Hi, one of the big toy-shop chains wants a dancing astronaut: a battery toy robot for children of three and up. It plays a tune, steps from boot to boot and swings both arms, about one full left-right cycle a second, while its hands and belt buckle flash. A child should also be able to pose the arms and lift the visor by hand. They want 200,000 a year and reopen the price every spring, so the toy has to leave our door for under 6 dollars without cells, with no clever parts that we can't buy cheaper next year.

It goes in a shelf box with 210 mm of height inside, and should stay under 450 g with cells. It runs at 4.5 V on ordinary cells from any supermarket, and one set should last three hours of dancing. The cell door must need a tool, and its screw has to stay with the door. Children will grab an arm or a leg in mid-dance, and that mustn't break anything. Toy safety also says that nothing may come off under a 90 N pull.

We're a plastics moulding shop with hand assembly benches. We have no paint line, and every slide in a mould costs us money and stoppages, so keep those few. It's an indoor toy, so no waterproofing.

## Design

## What the dance asks of the drive

One cycle a second means a crank at about 60 rpm. The hardest moment is one leg carrying the whole toy. At the 450 g limit that is 4.4 N, on an ankle up to 26 mm out from the hip. The leg is worked 15 mm from the hip, so its slider sees 4.4 × 26 / 15 = 7.6 N. With a crank throw of 2 mm that is 15 N mm. In ordinary steps, with the weight shared, I count on 3 N a slider. The arms add a few N mm.

The other loads come from children: a limb held still, and the 90 N pull.

## One motor, and where the bulk goes

| Choice | Taken | Alternative | Why it loses |
|---|---|---|---|
| Drive | one motor, one crank for legs and arms | separate motors for legs and arms | a second motor and driver, and sensors to keep them in step; the price won't bear it |
| Cells | three AA | three AAA | about 0.4 A for three hours is 1.2 Ah, more than an AAA gives at that drain |
| Place of cells | across the back, in a backpack | upright, above or below the gearbox | adds 50 mm to a 185 mm toy; the box has 210 |
| Motor | upright in the chest | across the body | can and shaft are 34.5 mm long, too much for the gear case, since the sliders leave 27.2 mm between them |
| Colour | a separate moulding for each colour | painted shells | no paint line |

The cells can't go inside the round chest either. Behind the gearbox a cell would reach 31 mm back from the body's axis, where the body is at most 35 mm wide inside, and a cell is 50 mm long.

## From 7,500 rpm to one cycle a second

A 130-size brushed motor gives about 0.9 N mm at 7,500 rpm. An 8-tooth pinion drives a 28-tooth crown gear, which turns the axis from upright to crosswise. Stages of 10:32, 10:32 and 10:34 follow: 3.5 × 3.2 × 3.2 × 3.4 = 122. The crank then turns at 61 rpm, and at 62% efficiency it has 0.9 × 122 × 0.62 = 68 N mm. That is over four times what the standing leg needs, which leaves room for friction and tired cells.

The gears are acetal and greased. The crown and the next two run on 2 mm steel pins, and the last one sits on the crank shaft. There are no ball bearings.

## Stepping without tipping

Two eccentrics, 135° apart, lift a slider on each side of the gear case by 4 mm in all. Each slider's bar works a fork in its leg, which swings from 4° inward to 11° outward. Both legs share one 3 mm hip pin.

Each sole is 46 mm wide, and its flat begins only 0.8 to 6.4 mm from the toy's middle as the leg swings. With the weight about 90 mm up, a lean of 4° at most puts it over one boot. The ankles turn freely, but only until the sole's outer edge is 3° down or 8° up. That is less than the legs spread, so the boots roll onto their inner edges in turn.

The same sliders rock a 5 mm lever on each shoulder, so the arms swing through 47°. The motor reverses after each bar of four steps, so that the toy doesn't walk off the table.

## When a child holds on

A held leg would load the gear teeth with whatever the motor can give. The output gear therefore drives through six sloping dogs, pressed together by a spring. As they ride out, the spring gives 9.8 N at a radius of 6.8 mm, and greased 50° flanks make that about 0.12 N m. A held slider then sees 120 / 2 = 60 N at mid-stroke, and more near the ends of its stroke, where the eccentric's lever shrinks.

The arms have their own release. Each lever is a split ring on an octagon, so a forced arm clicks round in steps of 45°. That also gives the posing. O-rings are meant to hold elbows and visor where they are left; their grip is still to be tested.

## The pull on a hand

The glove's flange sits in a groove of the cuff. The forearm is trapped between two flanges on the shoulder hub, and the hub's own flange sits behind the body wall. The forearm is bent by 53°, so the pull also bends the hub: 90 N × sin 53° × 20.5 mm = 1,470 N mm on a grooved 9 mm neck of about 49 mm³, or 30 MPa. Acetal yields at about 65, but a pull across the arm is worse, see the end.

## Materials and processes

| Pieces | Material | Process | What it asks of the shape |
|---|---|---|---|
| Shells, boots, arms, face, trim, backpack, gear case | ABS | injection moulding | walls mostly 1.4 to 1.8 mm, draft, splits on natural seams |
| Visor, buckle | smoked PC | injection moulding | polished visor tool |
| Gloves | smoked PVC | injection moulding | hollow palm for the lamp's light |
| Gears, clutch disc, eccentrics, sliders, levers, hubs, legs | acetal | injection moulding | low friction without bushes |
| Crank shaft | free-cutting steel 11SMnPb30 | turning, flats milled | one diameter, both flats in one plane |
| Contacts | steel DC01, nickelled | stamping | barbs that grip their slots |
| Springs | spring steel | coiling | cell springs nickelled for soldering |
| Board | FR4 | etched and populated | one 46 × 26 mm board |

At 200,000 a year every plastic piece earns its mould. Upper arms, hubs, legs, soles and toe caps each serve both sides, which saves tools. Slides stay in the few pieces that need a crosswise hole or hook.

## Leads, board and bought parts

Motor, speaker, switch, lamps, screws, pins, clips and connectors are catalogue items, so the buyer can requote them every year. The board sits in the head with the speaker and switch. Each lead has a plug that fits no other kind of socket; only the three lamps share one. The hand leads run through a 2.5 mm groove in the shoulder hub, with slack in the chest.

## Putting it together and changing cells

Gearbox, arms and backpack are built on the bench and fitted to the rear shell. The leads are plugged in, and face and visor follow. The front shell, with its trim already on, closes the body. Nine screws go in from behind, five into the front shell and four into the face. Boots and soles follow, then the cells and their cover.

For new cells the cover hooks into the tank tops and closes with one M2 screw, which a nylon washer keeps on the cover. Sills in the well keep a reversed cell off its plus contact.

## Check against the brief

| Target | Verdict |
|---|---|
| 210 mm high | met: 185 mm standing; a flat boot lifts the hip by less than 2 mm more |
| Under 450 g | to be tested: the first budget says 305 g, but adding up the pieces with 70 g of cells gives about 385 g |
| Steps, tune and flashing lamps | to be tested: the balance rests on an estimated height of the weight, to be worked out from the pieces |
| One cycle a second | to be tested: 61 rpm at the motor's rated point, but the dance takes under a third of that torque, so the speed must be worked out from the motor's curve for fresh and tired cells |
| 4.5 V, ordinary cells | met: three AA in series |
| Three hours | to be tested: about 1.8 Ah / 0.4 A = 4.5 h on alkaline cells; zinc-carbon ones fall short, so the box must call for alkaline |
| Posable arms, opening visor | met: 45° clicks to 90° each way; visor opens by 80°. To be tested: whether elbows and visor stay where they are left |
| Held limb | not met yet: a hard pull on a raised arm will probably crack the shoulder cap and overload the hub's neck, see below. Also to be tested: the slip torque depends on the grease, and the force on a held leg rises near the ends of the stroke |
| 90 N pull | not met yet: shoulder cap and hub neck are too weak by calculation; the rest is to be tested, see below |
| Tool-only door, captive screw | met: one cross-head screw, its 4 mm washer behind a 2.4 mm hole |
| No paint, few slides | no paint: met, a moulding for each colour; slides: not shown, to be counted mould by mould |
| Under 6 dollars | not costed: mouldings, bought parts and bench time must be priced before release |

Five places worry me in the pull test. The visor's pivots enter their bearings by only about 1.5 mm. The glove's soft flange overlaps its groove by 1.1 mm. If either lets go, it must reach deeper. And a hand pulled along its forearm, with the arm turned fully up, levers the hub against the thin shoulder cap with up to 200 N, which a simple beam count puts at several times what the cap bears. The cap will probably crack; the hub's flange should still keep the arm on. Pulling the raised hand straight back is worse: it can stand 57 mm outside the shoulder wall, with the cap 9.4 mm inside, which makes 90 × 57 / 9.4 = about 550 N. The cap must become thick enough to carry that; its section and the grip of its two screws have still to be worked out, and it will take more room in the chest. The hub's neck must grow too: with the arm on its stop, the hand pulls 45 mm beyond it, and 90 × 45 / 49 = 83 MPa is over the yield. A boot pulled down puts up to 90 × 26 / 15 = 156 N on the slider's 2.8 mm bar; bar, leg and hip pin have still to be worked out for that, and for a leg held near the end of its stroke. The flexing life of the hand leads is also untested.

The model below still has the thin cap and neck, and I won't release the toy for tooling until stronger ones are in it.

design.py (build123d, millimetres) builds the pieces and their assembly, and ends with product, the parts list, where each made piece names the folder of its shop programs. Part 1 of 3:

FILE: design.py
"""Dancing astronaut: one motor rocks the body on two legs and swings both arms. The toy faces -Y, and +X is its left."""

from bisect import bisect
from functools import cache
from itertools import accumulate
from math import acos, asin, atan2, copysign, cos, degrees, hypot, pi, radians, sin, sqrt, tan

from build123d import *


X, Y, Z = Vector(1, 0, 0), Vector(0, 1, 0), Vector(0, 0, 1)
SIDES = (1, -1)  # left, right
FAR = 120
WALL, TRIM_WALL, RIB, ROOT_R = 1.8, 1.5, 1.2, 0.6  # the last rounds the roots of ribs and bosses
DRAFT, LEAST_DRAFT, PLAY, GLUE_GAP, LEAD_IN = 1, 0.6, 0.2, 0.05, 0.3
SHUT_OFF, GATE_ROOM = 4, 0.5  # lean of the edges where a mould shuts on itself, and room for a gate's vestige

# Tapping screws of 2.3, and of 2 where room is short
PILOT_D, CLEAR_D, HEAD_ROOM_D, BOSS_D, TUBE_D, SEAT = 1.8, 2.5, 4.8, 4.6, 7, 1.6
SMALL_PILOT_D, SMALL_CLEAR_D, SMALL_HEAD_ROOM_D, SMALL_BOSS_D, SMALL_TUBE_D = 1.6, 2.2, 4.1, 4, 5.9
PEG_D = 2.4
LED_D, LED_FLANGE_D, LED_FLANGE_T, LED_LEADS = 3, 3.8, 1, 4  # T-1 lamp

# Helmet; outlines are measured from its centre
HEAD = Vector(0, -3, 134)
HELMET_R, BAND_R, CREST_R, RIM_R = 47.5, 48.5, 50.6, 44.6
BAND_X0, BAND_X1 = 24.5, 36
CREST_FOOT_X, CREST_TOP_X, CREST_FRONT, CREST_BACK = 17.5, 14.3, 25, 27
WINDOW = [(-31.5, 45), (-20.4, 1.2), (-21.4, -7.5), (-41, -35), (-60, -35), (-60, 45)]  # y, z
RIM_DEPTH = 2.5
EAR_X, EAR_FOOT_R, EAR_DISC_R, EAR_FLANGE_R = 50.5, 17, 10.7, 11.8
EAR_BOSS = [(46.6, 14.9), (47.3, 14), (49.8, 13.4), (50.4, 12.6), (EAR_X, 10)]  # x, radius
EAR_FLANGE_X0, EAR_FLANGE_X1 = 48, 49.2
VISOR_R, VISOR_WALL, VISOR_OPENS = 44, 1.4, 80
TAB_X, TAB_Z0, TAB_Z1, TAB_RIM = 10.8, -27.8, -22.4, 1.6
TRUNNION_D = 4
FACE_R, HOOD_R, FACE_WALL, FACE_SEAT_Y = 40.3, 41.2, 1.2, -10
HAIRLINE = [(0, -26), (30, -6, -36), (29, 8), (21, 17), (19, 10.5), (11, 19), (7, 12), (0, 19)]  # x, z
CHIN_SLOPE = 44  # the face's lower edge lies in a plane through the helmet's centre, square to the wall
VISOR_EDGE = [(0, -4.5), (0, 4.5), (-35, 48), (-60, 48), (-60, -40), (-45, -40)]  # y, z

# Torso
BELLY = Vector(0, 0, 72.4)
BELLY_R, CHEST_LEAN, NECK_Z = 36.5, 5, 103
BELT = [54.9, (35.5, 55.7), (36, 57.5), (35.6, 58), (36.2, 58.3), (37, 61.3), (36.7, 61.8), (37.2, 62.1), (37.7, 63.8), 64.25]  # radius, z
YOKE = [(0, 80.4), (15, 84.8, -27), (27, 89.6, 40), (38, 91)]  # x, z, radius of the arc that ends there
PANEL_T, PLATE_T = 1.1, 0.8
MIDDLE_PLATE = [(0, 34), (10.7, 34), (10.5, 55.6), (0, 55.6)]  # x, z
HIP_PLATE = [(13.8, 55.6), (13.8, 47.4), (17.8, 44.1, -4), (22.2, 44.8), (34.5, 55.6)]  # x, z
FRONT_LOOP, LOOP_WINDOW = (18.4, 31.8, 54, 66.6), (22.6, 28.4, 56.3, 62.3)  # x0, x1, z0, z1
SIDE_LOOP = [(-5.2, 57), (0, 56.8), (5.2, 57), (5, 67.9), (0, 68.1), (-5, 67.9)]  # y, z
CHEST_PANEL = [(11.8, 64.6), (18.3, 64.6), (18.3, 66.6), (22, 66.8), (22.2, 74.2), (37, 85.1), (37, 87.8), (22, 87.2), (12.6, 79.6, -12)]  # x, z
CHEST_REACH, CHEST_PEGS = 69.5, [(17, 71), (22, 82)]  # degrees round from the front
FLANK_PANEL = [(-28.4, 67), (-17.1, 67.4), (-16.7, 64.7), (-5.8, 64.7), (-5.4, 68.3), (4, 68.3), (4, 76.2), (0, 76.2), (-10.3, 81.9, 12.1), (-12.5, 81.9), (-16.5, 80.9), (-21.2, 79), (-25, 76.8), (-28.7, 74)]  # y, z
FLANK_RIB_PITCH, FLANK_RIB_SLOPE, FLANK_TAB_Z = 1.8, 11, 71.7
BUCKLE_X, BUCKLE_Y, BUCKLE_Z, BUCKLE_H, BUCKLE_VAULT_R = 11.3, -40.8, 59.8, 17.6, 45
BUCKLE_FIELD = [(0, -9), (1.8, -9), (1.8, -6.6), (3.4, -5.2), (6.2, -4.8), (7.4, -3.4), (7.4, 3.4), (6.2, 4.8), (3.4, 5.2), (1.8, 6.6), (1.8, 9), (0, 9)]  # x, z
BUCKLE_TERRACE = [(0, -6.8), (5, -6.6), (7.8, -5.9), (8.8, -4.2), (8.8, 4.2), (7.8, 5.9), (5, 6.6), (0, 6.8)]  # x, z
BUCKLE_PEG_X, BUCKLE_LED_Y = 6, -33.8
STAKE_D, STAKE_Y = 4.2, -32.6  # the heads of the buckle's pegs, inside the belt
HOLDER_X, HOLDER_H, HOLDER_Y = 2.9, 6.6, -35  # the buckle lamp's holder on the gear case
RING_Z, RING_R, RING_HOSE_R, RING_FRONT_Y = 106, 38.3, 5.3, -10.5
COLLAR = Location((0, 1.5, 107.9), (16, 0, 0))
COLLAR_R, HOSE_R, COLLAR_FACE_Y = 38.6, 5.2, -44.4
COLLAR_SLEEVES, GRILLE_PITCH = ((32, 0), (23, 0.4)), 3.3  # reach from the middle, rise above the hose
GRILLE = [(0, -3.5), (3.4, -3.5), (4.8, -5.6), (7.6, -5.6), (10.2, -2.6), (10.2, 2.6), (7.8, 5.2), (5, 5.2), (3.8, 3.4), (0, 3.4)]  # x, z
COLLAR_SCREW_X, COLLAR_SEAT_Y, COLLAR_PILOT_L = 21, -27.4, 7.2
SEAM_STEP_Z0, SEAM_STEP_Z1, LIP_H = 98.5, 100.5, 1.2
SHELL_SCREWS = [(s * x, y, z) for x, y, z in ((30.5, -12, 108.5), (24, -12, 64.75)) for s in SIDES]
CREST_SCREW, CREST_WELL_L = HEAD + Z * 47.4, 5.5  # beyond that length its well is open above, so that no feather edge is left
FACE_SCREWS, FACE_SPIGOT = [(s * x, -7.5, z) for x, z in ((33.5, 143), (27, 121)) for s in SIDES], 2.5  # behind brow and cheeks
LEAD_FORK = Vector(23, 3, SHELL_SCREWS[0][2])  # holds each hand's leads

# Speaker, board and switch in the back of the head
SPEAKER_Z, SPEAKER_Y, SPEAKER_D, SPEAKER_H = 142, 35, 28, 5
BOARD_W, BOARD_H, BOARD_T, BOARD_CORNER_R, BOARD_HOLE_X = 46, 26, 1.2, 2, 19.5
BOARD_Y = SPEAKER_Y - SPEAKER_H - 0.3
JST = {"PH": (2, 1.95, 1.7, 2.8, 6, 8), "ZH": (1.5, 1.5, 1.3, 2.2, 4.5, 5.6)}  # pitch; reach from the pins to end, front and back; height bare and plugged
SOCKETS = {  # series, ways, place on the board. Only the three lamps share a plug; the leads take the two end ways
    "cells": ("PH", 2, -8.5, -9.5), "motor": ("PH", 3, 0, -9.5), "switch": ("ZH", 3, -16, 8.5), "speaker": ("ZH", 4, 17, 8.5),
    "left hand": ("ZH", 2, 16, -9.5), "right hand": ("ZH", 2, -16, -9.5), "buckle": ("ZH", 2, 8.5, -9.5),
}
LAMPS = ("left hand", "right hand", "buckle")
WIRE_D = 0.8  # 28 AWG, stranded
SWITCH_Z, SWITCH_Y, SWITCH_HOLE_X, SWITCH_THROW, KNOB_W, KNOB_L = 120, 35, 7.5, 3, 3, 10
SOUND_HOLE_D, SOUND_HOLES = 1.8, ((0, 1), (4.5, 6), (9, 12))  # radius and count of each ring

# Backpack
PACK_Y0, PACK_SEAM_Y, PACK_Y1, PACK_Z0, PACK_Z1, TANK_X = 33, 43, 55.5, 45.7, 99.6, 21.5
TANK = [(10.5, PACK_Z0), (12.9, 47.6), (12.6, 49.8), (15, 51.6), (13.4, 60.7, -10), (14, 64), (13.6, 67), (13.9, 70), (13.9, 80), (13.4, 89.5), (10.9, 95), (9.6, 96), (8.9, 100), (0, 108.5, -9.5)]  # radius, z
CELL_D, CELL_L, CELL_ZS = 14.3, 50.3, (55, 74.5, 89.3)  # IEC LR6
WELL_X, CONTACT_T, CONTACT_W, CONTACT_OVER = 27.8, 0.4, 9, 4.25
BRIDGE_L, TERMINAL_L = CELL_ZS[1] - CELL_ZS[0] + 2 * CONTACT_OVER, 2 * CONTACT_OVER
CONTACT_R, CONTACT_BARB, TAG_W, TAG_L, TAG_HOLE_X, TAG_HOLE_D = 0.6, 0.3, 2.4, 3.5, 6.7, 1
PIP_D, PIP_H, SILL_PROUD = 2.7, 0.5, 0.7  # a cell's cap stands out 1 at least, and reaches past the sill to the pip
BRIDGE_PIPS = [BRIDGE_L / 2 - CONTACT_OVER - pitch for pitch in (0, CELL_ZS[2] - CELL_ZS[1], CELL_ZS[1] - CELL_ZS[0])]  # one bridge serves both pairs of cells
MINUS_SIDES, MARK_X, MARK_L, MARK_W, MARK_H = (-1, 1, -1), 12, 4, 0.9, 0.3  # wall of each cell's spring, and the polarity marks
CELL_SPRING_D, CELL_SPRING_WIRE, CELL_SPRING_FREE = 4.8, 0.5, 6.5
CELL_SPRING_L = 2 * (WELL_X - CONTACT_T) - PIP_H - CELL_L
CELL_ROOM_D, CRADLE_X, COVER_RIB_X, LEAD_HOLE_D = 14.7, 17, 10, 7.6  # the hole passes a plug
GAP_ZS = [(a + b) / 2 for a, b in zip(CELL_ZS, CELL_ZS[1:])]
PACK_SCREWS = [(s * 9, PACK_Y0, z) for z in GAP_ZS for s in SIDES]
COVER_SCREW_Y, NUT_Y, KEEPER_T, LEAD_HOLE = 53.7, 36, 0.8, Vector(0, PACK_Y0, GAP_ZS[1])
TONGUE_W, TONGUE_THICK, TONGUE_Z, CATCH_Y, COVER_TILT = 5.6, 1.8, 105.6, 40.6, 8  # the cover hooks into the top of each tank

# Arms; the upper arm droops from the shoulder axis, and the forearm bends forward from it
SHOULDER = Vector(38.7, 0, 88.3)
PAD_R, PAD_INNER_X, PAD_ROOT_X = 11.8, 36.3, 27.2
DROOP, BEND, ELBOW_S, MOUTH_S = 36, 53, 28.5, 21.5
UPPER_ARM_R0, UPPER_ARM_R1, ARM_RIB_PITCH = 8.1, 9.2, 2.4
SLEEVE_END = MOUTH_S - PLAY
HUB_D, HUB_FLATS, HUB_CORNER_R, HUB_END_X, WIRE_WAY, ELBOW_FLANGE_R = 9, 8, 4.15, 21, 2.5, 7.2
OUTER_JOURNAL_D, INNER_JOURNAL_D, HUB_FLANGE_R, HUB_FLANGE_T, HUB_COLLAR_R = 10.9, 7.9, 7, 3, 6.5
CAP_X, CAP_T, CAP_SCREW_Z, PEDESTAL_T = 28, 2.4, 8.2, 1.8  # the shoulder's inner bearing
STOP_R, STOP_TIP, STOP_Y = 9.3, 1.2, 4.4  # the shoulder's lug, half the width of its tip, and where the stops begin
LUG_R, LUG_W, KEY_W, KEY_R = 9.1, 5, 2, 6.3
CRADLE_SS, JOURNAL_L = (9, 15), 3
ELBOW_RING_D, RING_CORD, RING_SQUEEZED = 9, 1.5, 1.2  # greased O-rings give elbows and visor their friction
FOREARM_R, CUFF_R, CUFF_X0, CUFF_X1, WRIST_R = 12.9, 14.2, 16, 29, 10.9
MOUTH_HALF_LENGTH, MOUTH_HALF_HEIGHT, MOUTH_SHIFT = 13.2, 11.8, 1.2
FOREARM_SCREW_XS, GLOVE_ROLL = (3, 19), 6
ARM_RANGE, ELBOW_RANGE = 122, 40  # the arm's stops lie a whole stroke beyond its last clicks, at 90
STOP_DROP = STOP_TIP * sin(radians(ARM_RANGE)) - STOP_R * cos(radians(ARM_RANGE))  # of the stops below the shoulder's axis

HAND_RISE = [(-6, 0), (-3, 0), (0, 0.2), (4, 2.8), (8, 5.7), (12, 7.7), (16, 8.6), (20, 8.8), (24, 8.3), (28, 7.3), (33, 5.4), (38, 3)]  # height of the glove's widest line
PALM_ROWS = [(-1, -10.6, 10.6, -10.6, 10.6), (3, -11.6, 11.3, -9.8, 10.7), (6.5, -12.2, 12, -7.6, 11.2), (10, -12, 12.6, -3.6, 11.8), (13, -11.3, 13, 1, 12), (16, -10, 12, 4.8, 11.6), (17.5, -8, 10, 7, 10.4)]  # x, y0, y1, z0, z1
FINGERS = [((9, -7.3), (30.5, -7.8), 3.9, 0.5), ((9, -1), (31.5, -1.1), 3.9, 0), ((9, 4.8), (29.5, 5.3), 3.8, 0.6), ((8, 8.6), (24, 11), 3.5, 1.3), ((2.5, -6.3), (18, -15), 4.7, 2.2)]  # root, tip, half width, drop; the thumb last
KNUCKLES = [(0, 0.7), (0.14, 0.92), (0.28, 1.04), (0.42, 0.94), (0.56, 1.04), (0.68, 0.93), (0.8, 1.01), (0.9, 0.94), (0.965, 0.72), (1, 0.34)]  # share of the length, of the width
FINGER_T = 6.6
GLOVE_FLANGE_R, GLOVE_FLAT, GLOVE_FLANGE_XS, HAND_LED = 12, 11.1, (-3, -1.7), Vector(24, 5.8, 0)
PALM_HOLLOW = [(-20, 9.6, -9.6, 9.6), (-3.5, 9.3, -9.3, 9.3), (2.5, 8.85, -8.2, 9.15), (6, 8.1, -6, 9.05), (9.5, 6.9, -2.2, 8.9), (12.5, 5.1, 2.4, 8.75), (14.5, 3.3, 5.4, 8.5)]  # x, half width, z0, z1

# Legs and boots
LEG_Y, LEG_T, HIP_Z, PIVOT_D, HIP_PIN_L = 3, 8, 47, 3, 14
KNURL_D, KNURL_L = 3.19, 2.6  # at one end of the hip and ankle pins
LEG_HOLE_X0, LEG_HOLE_X1, LEG_SIDE_PLAY, LEG_GUIDE = 12.4, 24.2, 0.3, Vector(20.4, 0, 51.5)
HIP_LUG_R, HIP_LUG_GAP = 3.2, LEG_T / 2 + 0.15
ANKLE = Vector(22, 0, -23)  # from the hip
ANKLE_RANGE = (-3, 8)  # the outer edge of the sole down, and up
TONGUE_T, BRACKET_T, ANKLE_PIN_L, FOOT_RIB_Y = 5, 2.4, 12, 5.4
HEEL_X, HEEL_DROP = 4.5, 3.3  # corners of the leg, from the ankle
BOOT = Vector(24.7, -3, -HIP_Z)  # middle of the sole, from the hip
SOLE_W, SOLE_L, SOLE_H, SOLE_LEDGE_Z, SOLE_TOWER_Z, SOLE_WIDEST_Y, SOLE_BEVEL = 46, 72, 8.4, 6.6, 9, -8, 0.7
BOOT_ROWS = [(SOLE_LEDGE_Z, -21.5, 21.5, -34.5, 34.5), (11.5, -20.8, 20.9, -33.4, 33.9), (16, -19.4, 19.7, -31, 32.6), (20.5, -17.2, 17.9, -26.4, 30.3),
             (24, -14.8, 15.5, -20.6, 27.2), (26.8, -12.2, 12.6, -14, 23), (28.8, -9.6, 9.2, -7.6, 18), (30, -6.5, 4, -1.5, 12)]  # z, inner x, outer x, toe y, heel y
STUMP_X, STUMP_Z, STUMP_SLANT = -3, 34.2, 17
LEG_SLOT = [(-10.8, -4.7), (-7.7, -6.2), (2.8, -6.2), (2.8, 6.2), (-7.7, 6.2), (-10.8, 4.7)]  # x, y; it passes the ankle bracket
TOE_CAP_Z, TOE_CAP_Y, TOE_RIB_XS, SOLE_NOTCH_YS = 16.5, -18.5, (3.3, 9.6, 15), (-6, 9, 23)
TOE_CAP_GAP, BOOT_SCREW_YS, TOE_FINS = 0.1, (-15, 24), ((-11, -29.8), (0, -32.8), (11, -29.8))

# Gear train and linkage; all but the motor turn about X
# Silicone grease goes on gears, pins, clutch dogs, crank bearings, sheaves, rails, forks, lever pins and both journals of each shoulder
MOTOR_TEETH, CROWN_TEETH, FINE, COARSE = 8, 28, 0.5, 0.6
PINION_TEETH, WHEEL_TEETH, OUTPUT_TEETH, SHIFT, BACKLASH = 10, 32, 34, 0.3, 0.14
RATIO = CROWN_TEETH / MOTOR_TEETH * (WHEEL_TEETH / PINION_TEETH) ** 2 * OUTPUT_TEETH / PINION_TEETH
MOTOR_RPM, MOTOR_TORQUE, TRAIN_EFFICIENCY = 7500, 0.9, 0.62  # torque in N mm
CRANK_TORQUE = round(MOTOR_TORQUE * RATIO * TRAIN_EFFICIENCY)
CRANK_SPEED = round(MOTOR_RPM * 6 / RATIO)  # degrees a second
CRANK = Vector(0, LEG_Y, 67.5)
THIRD_WAY, SECOND_WAY, CROWN_WAY = 200, 160, 50  # bearing of each shaft from the one that it drives
THIRD = CRANK + Y.rotate(Axis.X, THIRD_WAY) * COARSE * (PINION_TEETH + OUTPUT_TEETH) / 2
SECOND = THIRD + Y.rotate(Axis.X, SECOND_WAY) * FINE * (PINION_TEETH + WHEEL_TEETH) / 2
CROWN = SECOND + Y.rotate(Axis.X, CROWN_WAY) * FINE * (PINION_TEETH + WHEEL_TEETH) / 2
MOTOR = CROWN + Z * 14.5  # front face of a 130 can motor
MOTOR_W, MOTOR_T, MOTOR_L = 20, 15, 25
CROWN_XS, SECOND_XS, THIRD_XS, OUTPUT_XS = (-4.1, -2.7, 2.4), (-0.4, 1.8, 5), (2.4, 4.6, 9.5), (0.6, 6, 9.2)  # faces along each shaft
GEAR_PIN_D, GEAR_PIN_L, GEAR_BORE = 2, 14, 2.15
SHAFTS = [(CROWN, CROWN_XS, -0.8), (SECOND, SECOND_XS, 2.3), (THIRD, THIRD_XS, 4.6)]  # axis, gear's faces, middle of the pin
CASE_X, CASE_WALL, CASE_BACK_Y, CASE_FLOOR_Z = 12.4, 1.4, 16.5, 52
CASE_FRONT_Y, CASE_KEY_T, CASE_KEY_L = -30, 2.4, 3.6
RAIL_ZS, RAIL_T, MOTOR_RIB_Y = (61, 84), 2, 4
CASE_EARS = [(19, 67, 0), (1.5, 95, 0), (-26.5, 95, 180), (-15, 49.5, 270)]  # y, z, the way that each points
CASE_KEYS = [(CASE_BACK_Y, 58.5, 1, 10), (CASE_BACK_Y, 74.5, 1, 10), (CASE_FRONT_Y, 70, -1, 7)]  # y, z, the way that each points, half width
LEAD_CLIP_Y, LEAD_CLIP_ZS = -20, (76, 100)  # on the left half, for the buckle lamp's leads
SHAFT_D, SHAFT_L, SHAFT_FLAT, SHAFT_PLAY, DISC_X, SHEAVE_D, THROW, PHASE = 3, 39, 0.9, 0.1, 9.7, 10.6, 2, 135  # the flats lie that far from the axis
SHAFT_END_D, SHAFT_FLAT_X, SHAFT_KNURL = 2.4, CASE_X + PLAY, (4, 9.5)
CLIP_D, CLIP_T, CLIP_GROOVE_D, CLIP_GROOVE_W = 6, 0.6, 2.3, 0.7  # DIN 6799
WASHER_D, WASHER_BORE, WASHER_T, WASHER_X = 7, 3.2, 0.5, -9.2  # ISO 7089, the seat of the clutch spring
RUNNING = 0.25  # play between two mouldings
CLUTCH_R, CLUTCH_HUB_D, CLUTCH_HUB_X, OUTPUT_WEB = 7.2, 5.6, 3.8, 1.4
DOGS, DOG_H, DOG_R0, DOG_R1, DOG_FLANK = 6, 0.8, 4.2, 6.8, 50
CLUTCH_SPRING_D, CLUTCH_SPRING_WIRE, CLUTCH_SPRING_FREE = 6, 0.6, 14.5
SLIDER_X, SLIDER_T, SLIDER_W, BAR_Z, SLOT_RISE = 15, 2.8, 21, 51, 3
LEVER_R, LEVER_PIN_D, LEVER_T, LEVER_PAD = 5, 3.6, 4.4, 1.6
GROOVE_Z, GROOVE_RIB, GROOVE_Y = 87.9, 1.8, 5.5

CRANK_POSE, ELBOW_POSE = 35, {1: -10, -1: 3}


def outline(points):
    """A face through (u, v) corners; a third number is the radius of the arc that ends there, negative if it turns left."""
    edges = []
    for start, end in zip(points[-1:] + points[:-1], points):
        a, b = Vector(*start[:2]), Vector(*end[:2])
        if len(end) == 2:
            edges.append(Edge.make_line(a, b))
        else:
            rise = abs(end[2]) - sqrt(max(end[2] ** 2 - (b - a).length ** 2 / 4, 0))
            edges.append(Edge.make_three_point_arc(a, (a + b) / 2 + Z.cross(b - a).normalized() * copysign(rise, end[2]), b))
    face = Face(Wire(edges))
    return face if face.normal_at().Z > 0 else -face


def both_ways(half):
    """The corners of an outline that is symmetric about u = 0, from those of its right half."""
    other = [(-p[0], p[1], *q[2:]) for p, q in zip(half, half[1:] + [()])][::-1][half[-1][0] == 0:]
    return half + other if half[0][0] else half[1:] + other


def turned(points, axis=Axis.Z):
    """A solid of revolution from (radius, height) corners."""
    across = Y if abs(axis.direction.Z) > 0.9 else -Z + axis.direction * axis.direction.Z
    plane = Plane(axis.position, x_dir=across, z_dir=across.cross(axis.direction))
    return Solid.revolve(plane * outline(points), 360, axis)


def prism(points, plane, length, draft=0):
    """An outline drawn out along its plane's normal, or against it, and leaning in by the draft."""
    face = plane * outline(points)
    if not draft:
        return Solid.extrude(face, plane.z_dir * length)
    return Solid.extrude_taper(face if length > 0 else -face, plane.z_dir * length, draft)


def pin(at, way, d, length, draft=DRAFT):
    """A round peg or core pin that is d across where it starts; a negative draft widens it."""
    plane = Plane(at, z_dir=way)
    return Solid.make_cone(d / 2, d / 2 - length * tan(radians(draft)), length, plane) if draft else Solid.make_cylinder(d / 2, length, plane)


def bore(at, way, d, length, draft=LEAST_DRAFT):
    """A hole with a lead-in at its mouth; it is d across half way down."""
    more = length / 2 * tan(radians(draft))
    return turned([(0, 0), (d / 2 + more + LEAD_IN, 0), (d / 2 + more, LEAD_IN), (d / 2 - more, length), (0, length)], Axis(at, way))


def slab(x=(-FAR, FAR), y=(-FAR, FAR), z=(-FAR, 2 * FAR)):
    (x0, x1), (y0, y1), (z0, z1) = sorted(x), sorted(y), sorted(z)
    return Solid.make_box(x1 - x0, y1 - y0, z1 - z0, Plane((x0, y0, z0)))


def rectangle(u0, u1, v0, v1):
    return [(u0, v0), (u1, v0), (u1, v1), (u0, v1)]


def ball(centre, r, poles=X):
    return turned([(0, -r), (r, 0, -r), (0, r, -r)], Axis(centre, poles))


def pair(shape):
    return [shape, shape.mirror(Plane.YZ)]


def on_ball(r, x):
    return sqrt(r * r - x * x)


def edges_at(builder, axis, level):
    """The edges that lie in a plane square to that axis."""
    return [edge for edge in builder.edges() if all(abs((edge @ t).dot(axis.direction) - level) < 0.01 for t in (0, 0.3, 0.6, 1))]


def inside_corners(builder, within):
    """The sharp inside corners whose middles pass that test."""
    sides = {}
    for face in builder.faces():
        for edge in face.edges():
            if within(edge @ 0.5):
                sides.setdefault(edge, []).append(face.normal_at(edge @ 0.5))
    return [edge for edge, normals in sides.items() if len(normals) == 2 and normals[0].get_angle(normals[1]) > 60 and normals[0].cross(normals[1]).dot(edge % 0.5) < 0]


def add_rooted(posts):
    """Adds bosses or ribs to the piece in hand, and rounds their roots."""
    add(posts)
    fillet(edges(Select.NEW), ROOT_R)


def rounded(pocket, mouth, r):
    """A pocket's solid with all its corners rounded but those in the plane of its mouth."""
    return pocket.fillet(r, [edge for edge in pocket.edges() if abs(mouth.to_local_coords(edge @ 0.5).Z) > 0.01])


def counterbore(seat, way, d=HEAD_ROOM_D, length=45):
    return pin(seat, way, d, length, -LEAST_DRAFT)


def oval(plane, u0, u1, v0, v1, fullness=2.0, widest=None):
    """A closed curve between those limits; fullness 2 is an ellipse, 3 is nearly a rounded box."""
    u, v = (u0 + u1) / 2, (v0 + v1) / 2 if widest is None else widest
    power = lambda t: copysign(abs(t) ** (2 / fullness), t)
    turns = [radians(a) for a in range(90, 450, 1)]
    fine = [Vector(u + (u1 - u) * power(cos(t)), v + (v1 - v if sin(t) > 0 else v - v0) * power(sin(t))) for t in turns]
    run = [0, *accumulate((b - a).length for a, b in zip(fine, fine[1:] + fine[:1]))]
    spots = [(bisect(run, s := run[-1] * k / 20) - 1, s) for k in range(20)]
    points = [fine[i] + (fine[i + 1] - fine[i]) * ((s - run[i]) / (run[i + 1] - run[i])) for i, s in spots]
    points = [plane.from_local_coords(p) for p in points]
    slopes = [((points[k - 19] - points[k - 1]) * 8 - points[k - 18] + points[k - 2]) / 12 for k in range(20)]
    return Wire([Edge.make_spline(points, slopes, periodic=True, parameters=list(range(21)), scale=False)])


def ellipse(centre, way, a, b):
    """Half axes a across and b upward, on an upright plane square to way."""
    return oval(Plane(centre, x_dir=Z, z_dir=way), -b, b, -a, a)


# Helmet and torso: one front and one rear shell

EAR_AXIS = Axis(HEAD, X)
SIDE_VIEW = Plane(HEAD - X * FAR, x_dir=Y, z_dir=X)


def helmet():
    """A ball with a raised band over each temple and a boss at each ear."""
    half = [(0, HELMET_R), (BAND_X0 - 0.8, on_ball(HELMET_R, BAND_X0 - 0.8), HELMET_R), (BAND_X0, on_ball(BAND_R, BAND_X0)), (BAND_X1, on_ball(BAND_R, BAND_X1), BAND_R),
            (BAND_X1 + 0.3, on_ball(HELMET_R, BAND_X1 + 0.3)), (on_ball(HELMET_R, EAR_FOOT_R), EAR_FOOT_R, HELMET_R), *EAR_BOSS, (EAR_X, 0)]
    return turned([(r, x, *(-a for a in arc)) for x, r, *arc in both_ways(half)], EAR_AXIS)


def trunk(grow=0.0, waist=()):
    """The round belly and the tapering chest; waist is a band of (radius, z) corners, whose ends are given by z alone."""
    r, lean = BELLY_R + grow, radians(CHEST_LEAN)
    knee_r, knee_z = r * cos(lean), BELLY.Z + r * sin(lean)
    band = [(on_ball(r, BELLY.Z - waist[0]), waist[0], -r), *waist[1:-1], (on_ball(r, BELLY.Z - waist[-1]), waist[-1])] if waist else []
    return turned([(0, BELLY.Z - r), *band, (knee_r, knee_z, -r), (knee_r - (NECK_Z - knee_z) * tan(lean), NECK_Z), (0, NECK_Z)])


def belt(grow=0.0):
    """A plain band round the belt, grown or shrunk."""
    (r0, z0), (r1, z1) = BELT[1], BELT[-2]
    return turned([(0, z0 - 9), (r0 + grow - 1.2, z0 - 4), (r1 + grow + 1.1, z1 + 6), (0, z1 + 9)])


def neck_ring(grow=0.0):
    r = RING_HOSE_R + grow
    dr, dz = r * sin(radians(15)), r * cos(radians(15))
    ring = turned([(0, RING_Z - dz - 2), (RING_R - 7, RING_Z - dz - 2), (RING_R + dr, RING_Z - dz), (RING_R + dr, RING_Z + dz, -r), (RING_R - 7, RING_Z + dz + 2), (0, RING_Z + dz + 2)], Axis((0, HEAD.Y, 0), Z))
    return ring & slab(y=(RING_FRONT_Y - grow, FAR))


def crest(grow=0.0):
    r, low, top, foot = CREST_R + grow, HELMET_R - 3 + grow, CREST_TOP_X + grow / 2, 2 * CREST_FOOT_X - CREST_TOP_X + grow / 2
    ridge = turned([(0, -foot), (on_ball(low, foot), -foot), (on_ball(r, top), -top), (on_ball(r, top), top, -r), (on_ball(low, foot), foot), (0, foot)], EAR_AXIS)
    front, back = -CREST_FRONT - grow, CREST_BACK + grow
    plan = both_ways([(0, front), (CREST_TOP_X - 1 + grow, front + 1.5), (CREST_FOOT_X + 5, front + 15), (CREST_FOOT_X + 5, back - 15), (CREST_TOP_X - 1 + grow, back - 1.5), (0, back)])
    return ridge & prism(plan, Plane(HEAD + Z * 34), 20)


def window(shift=0.0):
    return prism([(y + shift, z) for y, z in WINDOW], SIDE_VIEW, 2 * FAR)


def tab_notch():
    return prism(rectangle(-TAB_X - PLAY, TAB_X + PLAY, TAB_Z0 + 0.06, TAB_Z1), Plane(HEAD - Y * 28, x_dir=X, z_dir=-Y), 15)


def roofed(r, centre, x0, x1):
    """A drum about X whose two ends lean away from the seam."""
    fall = r * tan(radians(1.5)) * 2
    ends = prism([(x0, 0), (x0 + fall, -2 * r), (x1 - fall, -2 * r), (x1, 0), (x1 - fall, 2 * r), (x0 + fall, 2 * r)], Plane((0, centre.Y, centre.Z - 2 * r)), 4 * r)
    return pin((x0 - 1, centre.Y, centre.Z), X, 2 * r, x1 - x0 + 2, 0) & ends


def relief(points, layer, draft=1.5):
    """What lies of a layer behind an outline that is drawn from the front."""
    return layer & prism(points, Plane.XZ, 43, draft)


@cache
def skin():
    with BuildPart() as body:
        add(helmet())
        add(crest())
        add(trunk(0, BELT))
        add(neck_ring())
        plates = [relief(both_ways([*YOKE, (38, NECK_Z - 1), (0, NECK_Z - 1)]), trunk(PANEL_T), 1)]
        plates.append(relief(both_ways(MIDDLE_PLATE), trunk(PLATE_T)))
        plates += pair(relief(HIP_PLATE, trunk(PLATE_T)))
        add([side for plate in plates for side in (plate, plate.mirror(Plane.XZ))])  # shoulder yoke and plates of the briefs
        # Belt loops, the front ones with a window
        loop = (belt(1.4) & prism(rectangle(*FRONT_LOOP), Plane.XZ.offset(8), 35, 2)) - (prism(rectangle(*LOOP_WINDOW), Plane.XZ.offset(20), 20, -2) - belt(0.4))
        add(pair(loop))
        add(pair(turned([(0, 50), (37.2, 50), (39.4, 72), (0, 72)]) & prism(SIDE_LOOP, Plane.YZ.offset(30), 12)))
        add(pair(roofed(PAD_R, SHOULDER, PAD_ROOT_X, SHOULDER.X - PLAY)))
        add(slab(y=(PACK_Y0, FAR), z=(0, PACK_Z1)), mode=Mode.SUBTRACT)  # seat of the backpack
    return body.part


@cache
def room(grow=0.0):
    """The inside of the shells, or a surface that far into their wall."""
    inset = grow - WALL
    with BuildPart() as inside:
        add(trunk(inset, [56 - grow * 0.4, (33.9 + grow, 57.6 - grow / 2), (35.4 + grow, 63 + grow / 3), 63.9 + grow * 0.8]))
        add(slab(y=(PACK_Y0 + inset, FAR)), mode=Mode.SUBTRACT)
        add(ball(HEAD, HELMET_R + inset))
        ridge, ring = crest(inset), neck_ring(inset)
        add(ridge if grow else ridge.fillet(WALL / 2, [edge for edge in ridge.edges() if (edge @ 0.5).Z > HEAD.Z + 35 and abs((edge @ 0.5).X) < CREST_FOOT_X]))
        add(ring if grow else ring.fillet(ROOT_R, ring.faces().sort_by(Axis.Y)[0].edges()))
        add(pair(roofed(PAD_R + inset, SHOULDER, PAD_ROOT_X - 4, PAD_INNER_X + grow)))
    return inside.part


def front_side():
    """All that lies before the seam, which steps forward at the neck."""
    return prism([(0, 0), (0, SEAM_STEP_Z0), (HEAD.Y, SEAM_STEP_Z1), (HEAD.Y, 2 * FAR), (-FAR, 2 * FAR), (-FAR, 0)], Plane.YZ.offset(-FAR), 2 * FAR)


@cache
def seam_holes():
    """Openings that both shells share: ears, shoulders, flank tabs and legs."""
    ear = turned([(0, 40), (EAR_DISC_R - 0.3, 40), (EAR_DISC_R - 0.3, EAR_FLANGE_X0 - 0.05), (EAR_FLANGE_R + 0.1, EAR_FLANGE_X0), (EAR_FLANGE_R + 0.1, EAR_FLANGE_X1), (EAR_DISC_R + 0.1, EAR_FLANGE_X1 + 0.05),
                  (EAR_DISC_R + 0.1, EAR_X + 1), (0, EAR_X + 1)], EAR_AXIS)
    key = slab((EAR_FLANGE_X0, EAR_FLANGE_X1), (HEAD.Y - 1.1, HEAD.Y + 1.1), (HEAD.Z - EAR_FLANGE_R - 0.9, HEAD.Z + EAR_FLANGE_R + 0.1 + GATE_ROOM))  # the disc's key lies below, its gate above
    shoulder = pin((PAD_INNER_X - 2, 0, SHOULDER.Z), X, OUTER_JOURNAL_D + RUNNING, 6, 0)
    tab = slab((32, 39), (-1.6, 1.6), (FLANK_TAB_Z - 1.1, FLANK_TAB_Z + 1.1))
    y0, y1 = (LEG_Y + s * (LEG_T / 2 + LEG_SIDE_PLAY) for s in (-1, 1))
    lean = y1 * tan(radians(SHUT_OFF))
    leg = prism([(LEG_HOLE_X0 - lean, 0), (LEG_HOLE_X0, y0), (LEG_HOLE_X1, y0), (LEG_HOLE_X1 + lean, 0), (LEG_HOLE_X1, y1), (LEG_HOLE_X0, y1)], Plane.XY.offset(34), 19)
    return [hole for left in (ear + key, shoulder, tab, leg) for hole in pair(left)]


@cache
def hollow():
    """Both shells as one, before the seam parts them."""
    with BuildPart() as shell:
        add(skin())
        add(room(), mode=Mode.SUBTRACT)
        add((ball(HEAD, HELMET_R - 1) - ball(HEAD, RIM_R)) & window(RIM_DEPTH) & slab(z=(NECK_Z + 0.5, 2 * FAR)))
        add([window(), tab_notch()], mode=Mode.SUBTRACT)
        # The blocks that stop each arm
        block = rectangle(PAD_INNER_X - HUB_FLANGE_T - PLAY, PAD_INNER_X + 0.4, SHOULDER.Z - STOP_DROP - 3.6, SHOULDER.Z - STOP_DROP)
        stop = prism(block, Plane.XZ.offset(STOP_Y), 6, -LEAST_DRAFT) & pin(SHOULDER, -X, 2 * PAD_R - WALL, 10, 0)
        add([*pair(stop), *pair(stop.mirror(Plane.XZ))])
        add(seam_holes(), mode=Mode.SUBTRACT)
    return shell.part


def lip(grow, height):
    """The inner part of the wall just behind the seam, clear of crest, ears, arms and legs."""
    crown = [slab((s * 21, s * 43), (HEAD.Y - 1, HEAD.Y + height), (HEAD.Z + 19, HEAD.Z + 45)) for s in SIDES]
    belly = [slab((-11, 11), (-1, height), (30, 45)), *[slab((s * 28, s * 40), (-1, height), (45, 54)) for s in SIDES]]
    return [zone & ball(HEAD, HELMET_R - WALL + grow) for zone in crown] + [zone & trunk(grow - WALL) for zone in belly]


def in_pad(at):
    """Whether a point lies in the corner at the floor of a shoulder pad's pocket."""
    return abs(abs(at.X) - PAD_INNER_X) < 0.5 and abs(hypot(at.Y, at.Z - SHOULDER.Z) - PAD_R + WALL) < 0.1


def collar_screw(side):
    """The seat of a collar screw's head; the shank points to -Z."""
    return COLLAR * Pos(side * COLLAR_SCREW_X, COLLAR_SEAT_Y, 0) * Rot(-90, 0, 0)


def collar_socket(side):
    """The pocket in the chest that takes a boss of the collar."""
    floor, r = collar_screw(side) * Pos(0, 0, -SEAT), BOSS_D / 2 + 0.15
    return prism([(r, 0), (-r, 0, -r), (-r, -1.2), (r, -1.2, -r)], Plane(floor.position + Y * 2, x_dir=X, z_dir=-Y), 12, -LEAST_DRAFT) & floor * slab(z=(-20, 0))


def key_sockets(way):
    """The boxes that take the gear case's keys on that side, and the room in each."""
    boxes, rooms = [], []
    for y, z, points, half in CASE_KEYS:
        if points == way:
            mouth, a, b = Plane((0, y + way * PLAY, z), x_dir=X, z_dir=Y * way), half + 0.15, CASE_KEY_T / 2 + 0.08
            boxes.append(prism(rectangle(-a - RIB, a + RIB, -b - RIB, b + RIB), mouth, 18, -LEAST_DRAFT))
            rooms.append(prism(rectangle(-a, a, -b, b), mouth, 13 if way > 0 else CASE_KEY_L, LEAST_DRAFT))
    return boxes, rooms


def leg_guides(way):
    """Crossed ribs that take each leg's side load on that side, and a saddle under the hip's lug."""
    tip = lambda x, z: Plane((x, LEG_Y + way * (LEG_T / 2 + LEG_SIDE_PLAY), z), x_dir=X, z_dir=Y * way)
    ribs = [(tip(s * LEG_GUIDE.X, LEG_GUIDE.Z), a, b) for s in SIDES for a, b in ((0.5, 3.5), (2.5, 0.5))] + [(tip(0, HIP_Z - HIP_LUG_R - PLAY - 4), RIB, 4)]
    return [prism(rectangle(-a, a, -b, b), plane, 24, -LEAST_DRAFT) for plane, a, b in ribs]


def make_front_shell():
    with BuildPart() as shell:
        add(hollow())
        add(front_side() + lip(WALL / 2, LIP_H), mode=Mode.INTERSECT)
        fillet(inside_corners(shell, in_pad), ROOT_R)
        # Bosses for the rear shell's screws, the gearbox, the legs and the collar, and the opening for the buckle's lamp
        sockets, socket_rooms = key_sockets(-1)
        *guides, saddle = leg_guides(-1)
        add_rooted([post & room(1) for post in (*[pin(at, -Y, BOSS_D, 20, -DRAFT) for at in SHELL_SCREWS], *sockets, saddle)])
        posts = [pin(CREST_SCREW, -Y, SMALL_BOSS_D, 20, -DRAFT), *guides]
        posts += [collar_screw(s) * pin((0, 0, 0), -Z, TUBE_D, 8, -18) for s in SIDES]
        add([post & room(1) for post in posts])
        holes = [bore(at, -Y, PILOT_D, 10.5) for at in SHELL_SCREWS] + [bore(CREST_SCREW, -Y, SMALL_PILOT_D, 7.5)]
        holes += [*socket_rooms, prism(rectangle(-HOLDER_X - 0.3, HOLDER_X + 0.3, BUCKLE_Z - HOLDER_H / 2 - 0.3, BUCKLE_Z + HOLDER_H / 2 + 0.3), Plane.XZ.offset(30), 10, -LEAST_DRAFT)]
        holes += [pin((s * x, -18, z), -Y, PEG_D + 0.1, 22, 0) for x, z in (*CHEST_PEGS, (BUCKLE_PEG_X, BUCKLE_Z)) for s in SIDES]
        for s in SIDES:
            at, r = collar_screw(s).position, CLEAR_D / 2
            holes += [prism([(r, 0.1), (-r, 0.1, -r), (-r, -0.7), (r, -0.7, -r)], Plane(at + Y * 3, x_dir=X, z_dir=-Y), 8), collar_socket(s)]
            holes.append(counterbore(at - Y + Z * 0.25, Y, HEAD_ROOM_D + 0.3, 8) & collar_screw(s) * slab(z=(0, 20)))
        add(holes, mode=Mode.SUBTRACT)
    return shell.part


def rear_counterbores():
    """The screw wells, all open to the back."""
    half = SMALL_HEAD_ROOM_D / 2 + 0.1
    mouth = prism([(half, 5), (-half, 5), (-half, 0), (half, 0, -half)], Plane(CREST_SCREW + Y * CREST_WELL_L, x_dir=X, z_dir=-Y), -24, -LEAST_DRAFT)
    crest_well = counterbore(CREST_SCREW + Y * SEAT, Y, SMALL_HEAD_ROOM_D, CREST_WELL_L) + mouth
    return [counterbore(Vector(at) + Y * SEAT, Y) for at in SHELL_SCREWS + FACE_SCREWS] + [crest_well]


def cap_screws():
    """Where the shoulder caps' screws enter the rear shell."""
    return [Vector(s * CAP_X, 0, SHOULDER.Z + up * CAP_SCREW_Z) for s in SIDES for up in SIDES]


def make_rear_shell():
    with BuildPart() as shell:
        add(hollow())
        add(front_side() + lip(WALL / 2 + 0.1, LIP_H + 0.15), mode=Mode.SUBTRACT)
        fillet(inside_corners(shell, in_pad), ROOT_R)
        speaker = Vector(0, SPEAKER_Y, SPEAKER_Z)
        board_posts = [(s * BOARD_HOLE_X, BOARD_Y, SPEAKER_Z) for s in SIDES]
        switch_posts = [(s * SWITCH_HOLE_X, SWITCH_Y, SWITCH_Z) for s in SIDES]
        pack_posts = [Vector(at) - Y * 6.5 for at in PACK_SCREWS]
        sockets, socket_rooms = key_sockets(1)
        tubes = SHELL_SCREWS + [Vector(at) - Y * FACE_SPIGOT for at in FACE_SCREWS]
        *guides, saddle = leg_guides(1)
        posts = [pin(at, Y, TUBE_D, 55, -LEAST_DRAFT) for at in tubes] + [pin(CREST_SCREW, Y, SMALL_TUBE_D, 22, -LEAST_DRAFT), sockets[1], saddle]
        posts.append(pin((0, LEG_Y + HIP_PIN_L / 2 + 0.1, HIP_Z), Y, PIVOT_D, 20, -LEAST_DRAFT))  # keeps the hip pin in
        posts += [pin(at, Y, BOSS_D, 12, -DRAFT) for at in board_posts + pack_posts] + [pin(at, Y, SMALL_BOSS_D, 8, -DRAFT) for at in switch_posts]
        posts.append(pin(speaker - Y * 2, Y, SPEAKER_D + 2 * RIB + PLAY, 14, -DRAFT) - pin(speaker - Y * 3, Y, SPEAKER_D + PLAY, 3, 0) - pin(speaker, Y, SPEAKER_D - 2, 14))
        add_rooted([post & room(1) for post in posts])
        add(sockets[0] & room(1))
        fillet(edges(Select.NEW).sort_by(Axis.Z)[-1], ROOT_R)
        pedestal = rectangle(CAP_X - BOSS_D / 2 + 0.2, CAP_X - BOSS_D / 2 + 0.2 + PEDESTAL_T, SHOULDER.Z - CAP_SCREW_Z, SHOULDER.Z + CAP_SCREW_Z)
        posts = [*pair(prism(pedestal, Plane.XZ, -26, -LEAST_DRAFT)), *[pin(at, Y, BOSS_D, 26, -DRAFT) for at in cap_screws()]]  # inner bearings of the shoulders
        fork = Plane(LEAD_FORK - Y * 4, x_dir=X, z_dir=Y)
        posts += [*guides, *pair(prism(rectangle(-2.6, 5.5, -0.5, 0.5), fork, 40, -LEAST_DRAFT))]
        add([post & room(1) for post in posts])
        holes = rear_counterbores() + [pin(at, Y, CLEAR_D, 3, 0) for at in SHELL_SCREWS + FACE_SCREWS] + [pin(CREST_SCREW, Y, SMALL_CLEAR_D, 3, 0)]
        holes += [bore(at, Y, PILOT_D, 7.5) for at in board_posts + pack_posts] + [bore(at, Y, SMALL_PILOT_D, 5.2) for at in switch_posts]
        holes += [pin(SHOULDER - X * 8, -X, INNER_JOURNAL_D + RUNNING, 2 * SHOULDER.X - 16, 0), *[bore(at, Y, PILOT_D, 11) for at in cap_screws()]]
        holes += [bore(Vector(at) - Y * FACE_SPIGOT, Y, BOSS_D, FACE_SPIGOT, DRAFT) for at in FACE_SCREWS]  # the face's bosses are a push fit
        holes += [*socket_rooms, pin(LEAD_HOLE - Y * 3, Y, LEAD_HOLE_D, 4, 0), *pair(prism(rectangle(-1.1, 1.1, -2, 2), fork, 5, LEAST_DRAFT))]
        holes += [pin(speaker + (X * r).rotate(Axis.Y, 360 * k / count), Y, SOUND_HOLE_D, 12, 0) for r, count in SOUND_HOLES for k in range(count)]
        reach = (KNOB_W + SWITCH_THROW) / 2 + PLAY
        holes.append(slab((-reach, reach), (SWITCH_Y, FAR), (SWITCH_Z - KNOB_W / 2 - PLAY, SWITCH_Z + KNOB_W / 2 + PLAY)))
        add(holes, mode=Mode.SUBTRACT)
    return shell.part


# Visor, face and trim

FRONT_VIEW = Plane(HEAD, x_dir=X, z_dir=-Y)


def visor_tab():
    """The finger tab, scooped above its lip, which rests in a notch of the window's lower rim."""
    lug = prism(both_ways([(0, TAB_Z0), (TAB_X, TAB_Z0), (TAB_X, TAB_Z1 - 1.7), (TAB_X - 1.8, TAB_Z1, -2), (0, TAB_Z1)]), FRONT_VIEW.offset(30), 15, LEAST_DRAFT)
    scoop = prism(rectangle(TAB_RIM + 0.6 - TAB_X, TAB_X - TAB_RIM - 0.6, TAB_Z0 + TAB_RIM, TAB_Z1 - TAB_RIM), FRONT_VIEW.offset(30), 15, -LEAST_DRAFT) - ball(HEAD, VISOR_R + 2)
    return (lug & ball(HEAD, VISOR_R + 3.4)) - ball(HEAD, VISOR_R - 0.5) - scoop


def visor_sector():
    return prism(VISOR_EDGE, SIDE_VIEW, 2 * FAR)


def make_visor():
    with BuildPart() as visor:
        add(ball(HEAD, VISOR_R))
        add(ball(HEAD, VISOR_R - VISOR_WALL), mode=Mode.SUBTRACT)
        add(visor_sector(), mode=Mode.INTERSECT)
        add(visor_tab())
        # Pivots
        add(pair(turned([(0, VISOR_R - 1.9), (1, VISOR_R - 1.9), (4.9, VISOR_R - 1.75), (4.9, VISOR_R), (TRUNNION_D / 2, VISOR_R + 0.05), (TRUNNION_D / 2, EAR_FLANGE_X0 - 0.5), (TRUNNION_D / 2 - LEAD_IN, EAR_FLANGE_X0 - PLAY), (0, EAR_FLANGE_X0 - PLAY)], EAR_AXIS)))
    return visor.part


def face_sector():
    """All that lies before the face's back edge and above its chin."""
    seat, slope = FACE_SEAT_Y - HEAD.Y, tan(radians(CHIN_SLOPE))
    return prism([(seat, seat * slope), (seat, FAR), (-FAR, FAR), (-FAR, -FAR * slope)], SIDE_VIEW, 2 * FAR)


def make_doll_face():
    """A face with a fringe and a snub nose, in a hood."""
    with BuildPart() as face:
        add(ball(HEAD, HOOD_R, Z))
        add(face_sector(), mode=Mode.INTERSECT)
        add(prism(both_ways(HAIRLINE), FRONT_VIEW.offset(15), 30) - ball(HEAD, FACE_R, Z), mode=Mode.SUBTRACT)
        add(pin(HEAD + (0, -36.5, -11.5), -Y, 8.4, 3.1, 42))
        add(ball(HEAD, FACE_R - FACE_WALL, Z), mode=Mode.SUBTRACT)
        add([pin(at, -Y, BOSS_D, 26, -DRAFT) & ball(HEAD, FACE_R - 0.4, Z) for at in FACE_SCREWS])
        add([bore(at, -Y, PILOT_D, 9.5) for at in FACE_SCREWS], mode=Mode.SUBTRACT)
    return face.part

def make_ear_disc():
    """Along Z from the helmet's centre: a dished disc with a barred boss, on the visor's bearing and the gland of its O-ring. The bore is deep enough for the pivot's gate."""
    x0, x1, floor, socket = EAR_FLANGE_X0 + 0.05, EAR_FLANGE_X1 - 0.05, EAR_X - 1.1, VISOR_R + RUNNING
    bearing, gland = (TRUNNION_D + RUNNING) / 2, TRUNNION_D / 2 + RING_SQUEEZED
    with BuildPart() as ear:
        with BuildSketch(Plane.XZ):
            Polygon((0, x0 + GATE_ROOM), (bearing, x0 + GATE_ROOM), (bearing, socket + 2), (gland, socket + 2), (gland, socket + LEAD_IN), (gland + LEAD_IN, socket), (4.4, socket), (4.5, x0),
                    (EAR_FLANGE_R, x0), (EAR_FLANGE_R, x1), (EAR_DISC_R, x1), (EAR_DISC_R - 0.1, EAR_X),
                    (EAR_DISC_R - 1.6, EAR_X + 0.1), (EAR_DISC_R - 2.8, floor), (4.5, floor), (3.9, EAR_X + 0.4), (1.8, EAR_X + 0.4), (1.2, EAR_X - 0.3), (0, EAR_X - 0.3), align=None)
        revolve(axis=Axis.Z)
        with BuildSketch(Plane.XY.offset(floor)):
            with Locations((0, 6.3), (0, -6.3)):
                Rectangle(3.6, 5.6)
        extrude(amount=0.7, taper=10)
        with BuildSketch(Plane.XY.offset(x0)):  # key
            with Locations((EAR_FLANGE_R, 0)):
                Rectangle(1.6, 2)
        extrude(amount=x1 - x0)
    return ear.part


def hose(r):
    """The collar's hose all round, with flanks that spread toward the neck."""
    dr, dz = r * sin(radians(6)), r * cos(radians(6))
    return turned([(0, -dz - 1), (COLLAR_R - 9, -dz - 1), (COLLAR_R + dr, -dz), (COLLAR_R + dr, dz, -r), (COLLAR_R - 9, dz + 1), (0, dz + 1)])


def collar_boss(inset=0.0, lift=0.0):
    rows = [(14, 1.2), (2, 0), (0, -1.6)] if not inset else [(14, 1.2), (0, 0)]
    return Solid.make_loft([oval(Plane.XZ.offset(-COLLAR_FACE_Y - depth - lift), -15.3 - more + inset, 15.3 + more - inset, -9.6 - more + inset, 9 + more - inset, 2.6, 0.8) for depth, more in rows], ruled=True)


@cache
def collar_bed():
    """What the collar lies on, in the collar's own frame."""
    bed = helmet() + trunk(PANEL_T) + slab(y=(RING_FRONT_Y, FAR))
    return COLLAR.inverse() * Pos(0, -GLUE_GAP, 0) * bed


def make_collar():
    with BuildPart() as collar:
        add(hose(HOSE_R - 0.3))
        for reach, more in COLLAR_SLEEVES:
            add(hose(HOSE_R + more) & prism([(-reach - 1, 0), (-reach, -50), (reach, -50), (reach + 1, 0)], Plane.XY.offset(-10), 20))
        add(collar_boss())
        add([hose(HOSE_R - 0.3 - TRIM_WALL), collar_boss(TRIM_WALL, 2.4)], mode=Mode.SUBTRACT)
        # Grille: a waisted recess with upright bars
        face = Plane.XZ.offset(-COLLAR_FACE_Y)
        add(prism(both_ways(GRILLE), face, -1.2, 25), mode=Mode.SUBTRACT)
        add([prism([(x - 1, -0.1), (x + 1, -0.1), (x + 0.4, 0.5), (x - 0.4, 0.5)], Plane((0, COLLAR_FACE_Y + 1.2, 3.3), x_dir=X, z_dir=-Z), 6.7) for x in (k * GRILLE_PITCH for k in range(-2, 3))])
        add(collar_bed(), mode=Mode.SUBTRACT)
        # Two bosses that stand in pockets of the chest
        feet = [(s * COLLAR_SCREW_X, COLLAR_SEAT_Y - SEAT, 0) for s in SIDES]
        add([pin(at, -Y, BOSS_D, 20, -DRAFT) & hose(HOSE_R - 1) for at in feet])
        add([bore(at, -Y, PILOT_D, COLLAR_PILOT_L) for at in feet], mode=Mode.SUBTRACT)
    return collar.part


def chest_sector():
    return prism([(0, 0), (0, -FAR), (FAR * tan(radians(CHEST_REACH)), -FAR)], Plane.XY, FAR)


def make_left_chest_panel():
    with BuildPart() as panel:
        add(trunk(PANEL_T + GLUE_GAP))
        add(trunk(GLUE_GAP), mode=Mode.SUBTRACT)
        add(prism(CHEST_PANEL, Plane.XZ, 45) & chest_sector(), mode=Mode.INTERSECT)
        add([pin((x, 3.2 - on_ball(BELLY_R, x), z), -Y, PEG_D, 10, 0) & trunk(PANEL_T / 2) for x, z in CHEST_PEGS])
    return panel.part


def make_right_chest_panel():
    return mirror(make_left_chest_panel(), Plane.YZ)


def make_left_flank_panel():
    r = BELLY_R + PANEL_T + 0.2
    ribs = [(0, -12), (r - 4, -12)]
    for k in range(-5, 9):
        z = k * FLANK_RIB_PITCH
        top = on_ball(r, z) if z < 4 else on_ball(r, 4) - (z - 4) * tan(radians(CHEST_LEAN))
        ribs += [(top + 0.05, z - 0.35), (top + 0.05, z + 0.35), (top - 0.3, z + FLANK_RIB_PITCH / 2)]
    with BuildPart() as panel:
        add(turned([*ribs, (r - 4, 18), (0, 18)]).moved(Pos(BELLY) * Rot(FLANK_RIB_SLOPE, 0, 0)))
        add(trunk(GLUE_GAP), mode=Mode.SUBTRACT)
        add(pin(BELLY, Y, 2 * (BELLY_R + 2 * GLUE_GAP), 6, 0), mode=Mode.SUBTRACT)  # slides over the rear shell
        add(prism(FLANK_PANEL, Plane.YZ.offset(15), 30), mode=Mode.INTERSECT)
        add(slab((BELLY_R - WALL - 0.4, BELLY_R + 0.5), (-1.5, 1.5), (FLANK_TAB_Z - 1, FLANK_TAB_Z + 1)))  # tab in the seam
    return panel.part


def make_right_flank_panel():
    return mirror(make_left_flank_panel(), Plane.YZ)


def buckle_vault(inset):
    return pin((0, BUCKLE_Y + BUCKLE_VAULT_R, BUCKLE_Z - 12), Z, 2 * (BUCKLE_VAULT_R - inset), 24, 0)


def buckle_body(inset=0.0):
    """A barrel-shaped block with a bevel and a vaulted face."""
    rows = [(10.8, inset), (2.3, inset + 0.3), (-0.2, inset + 1.9)]
    block = Solid.make_loft([oval(Plane.XZ.offset(-BUCKLE_Y - depth), less - BUCKLE_X, BUCKLE_X - less, BUCKLE_Z - BUCKLE_H / 2 + less, BUCKLE_Z + BUCKLE_H / 2 - less, 3.5) for depth, less in rows], ruled=True)
    return block & buckle_vault(inset)


def buckle_bed():
    """The belt and the plates that the buckle lies on."""
    return turned([(0, 48), (27.5, 48), (34.5, 55.2), (35.6, 55.6), (37.8, 63.9), (36.9, 64.7), (37.7, 71), (0, 71)])


def buckle_lens(peg_y):
    """The buckle with plain pegs that end there."""
    face = Plane((0, BUCKLE_Y - 1, BUCKLE_Z), x_dir=X, z_dir=-Y)
    with BuildPart() as buckle:
        add(buckle_body())
        # The frame is two stepped brackets round a sunk plate
        add(prism(both_ways(BUCKLE_TERRACE), face, -6) - buckle_vault(0.35), mode=Mode.SUBTRACT)
        add(prism(both_ways(BUCKLE_FIELD), face, -6) - buckle_vault(0.7), mode=Mode.SUBTRACT)
        add([prism(rectangle(-1.8, 1.8, s * (BUCKLE_H / 2 - 1.1), s * BUCKLE_H), face, -12, DRAFT) for s in SIDES], mode=Mode.SUBTRACT)
        add([buckle_body(1.9), buckle_bed()], mode=Mode.SUBTRACT)
        root_y = BUCKLE_Y + 1.5
        add([pin((s * BUCKLE_PEG_X, root_y, BUCKLE_Z), Y, PEG_D, peg_y - root_y, LEAST_DRAFT) for s in SIDES])
        fillet(buckle.edges(Select.NEW), ROOT_R / 2)
    return buckle.part


def make_buckle():
    """Its pegs are heat-staked over the inside of the belt."""
    with BuildPart() as buckle:
        add(buckle_lens(STAKE_Y))
        add([pin((s * BUCKLE_PEG_X, STAKE_Y, BUCKLE_Z), -Y, STAKE_D, 3, 0) & room() for s in SIDES])
    return buckle.part


# Backpack: a tray for the cells and its cover


@cache
def pack(inset=0.0):
    """Two tanks and the case between them, or a surface that far inside."""
    plain = [(10.4 - inset / 2, PACK_Z0 + inset), (12.6 - inset, 49.5 + inset / 2), (15 - inset, 51.6 + inset), (13.4 - inset, 60.5, -10), (13.8 - inset, 80), (13.4 - inset, 89.3), (8.9 - inset, 96 - inset / 3), (8.9 - inset, 100), (0, 108.5 - inset, inset - 9.5)]
    tank = turned([(0, PACK_Z0 + inset - 0.3), (1.2, PACK_Z0 + inset - 0.3), *(plain if inset else TANK)], Axis((TANK_X, PACK_SEAM_Y, 0), Z))
    z0, z1, back = PACK_Z0 + inset, PACK_Z1 - inset, PACK_Y1 - inset
    with BuildPart() as body:
        add(pair(tank))
        add(prism([(25, z0 + 0.5), (PACK_SEAM_Y, z0 + 0.1), (back - 2, z0 + 0.4), (back, z0 + 2.4, -2.2), (back, z1 - 3), (back - 3, z1 - 0.3, -3.2), (PACK_SEAM_Y, z1), (25, z1 - 0.5)], Plane.YZ.offset(-TANK_X), 2 * TANK_X))
        if not inset:
            add(pair(turned([(0, 65), (4.5, 69.5, -4.5), (4.5, 77.5), (0, 82, -4.5)], Axis((TANK_X + 10.5, PACK_SEAM_Y, 0), Z))))  # blister on each tank
        add(slab(y=(0, PACK_Y0 + inset)), mode=Mode.SUBTRACT)
    return body.part


def contact_places():
    """The two bridges and the two terminals: which wall, height of the middle, length."""
    low, high = CELL_ZS[0] - CONTACT_OVER, CELL_ZS[-1] + CONTACT_OVER
    return [(1, low + BRIDGE_L / 2, BRIDGE_L), (-1, high - BRIDGE_L / 2, BRIDGE_L), (-1, low + TERMINAL_L / 2, TERMINAL_L), (1, high - TERMINAL_L / 2, TERMINAL_L)]


def nut_pocket():
    corner = 4.15 / sqrt(3)  # ISO 4032 M2
    return prism([(corner * cos(k * pi / 3), corner * sin(k * pi / 3)) for k in range(6)], Plane((0, NUT_Y, GAP_ZS[0]), x_dir=X, z_dir=-Y), 5)


def tongue_slots():
    """In the top of each tank, behind the rim."""
    half = TONGUE_W / 2 + PLAY
    return pair(prism(rectangle(TANK_X - half, TANK_X + half, CATCH_Y - TONGUE_THICK - 0.5, CATCH_Y), Plane.XY.offset(TONGUE_Z - 2), 20, -LEAST_DRAFT))
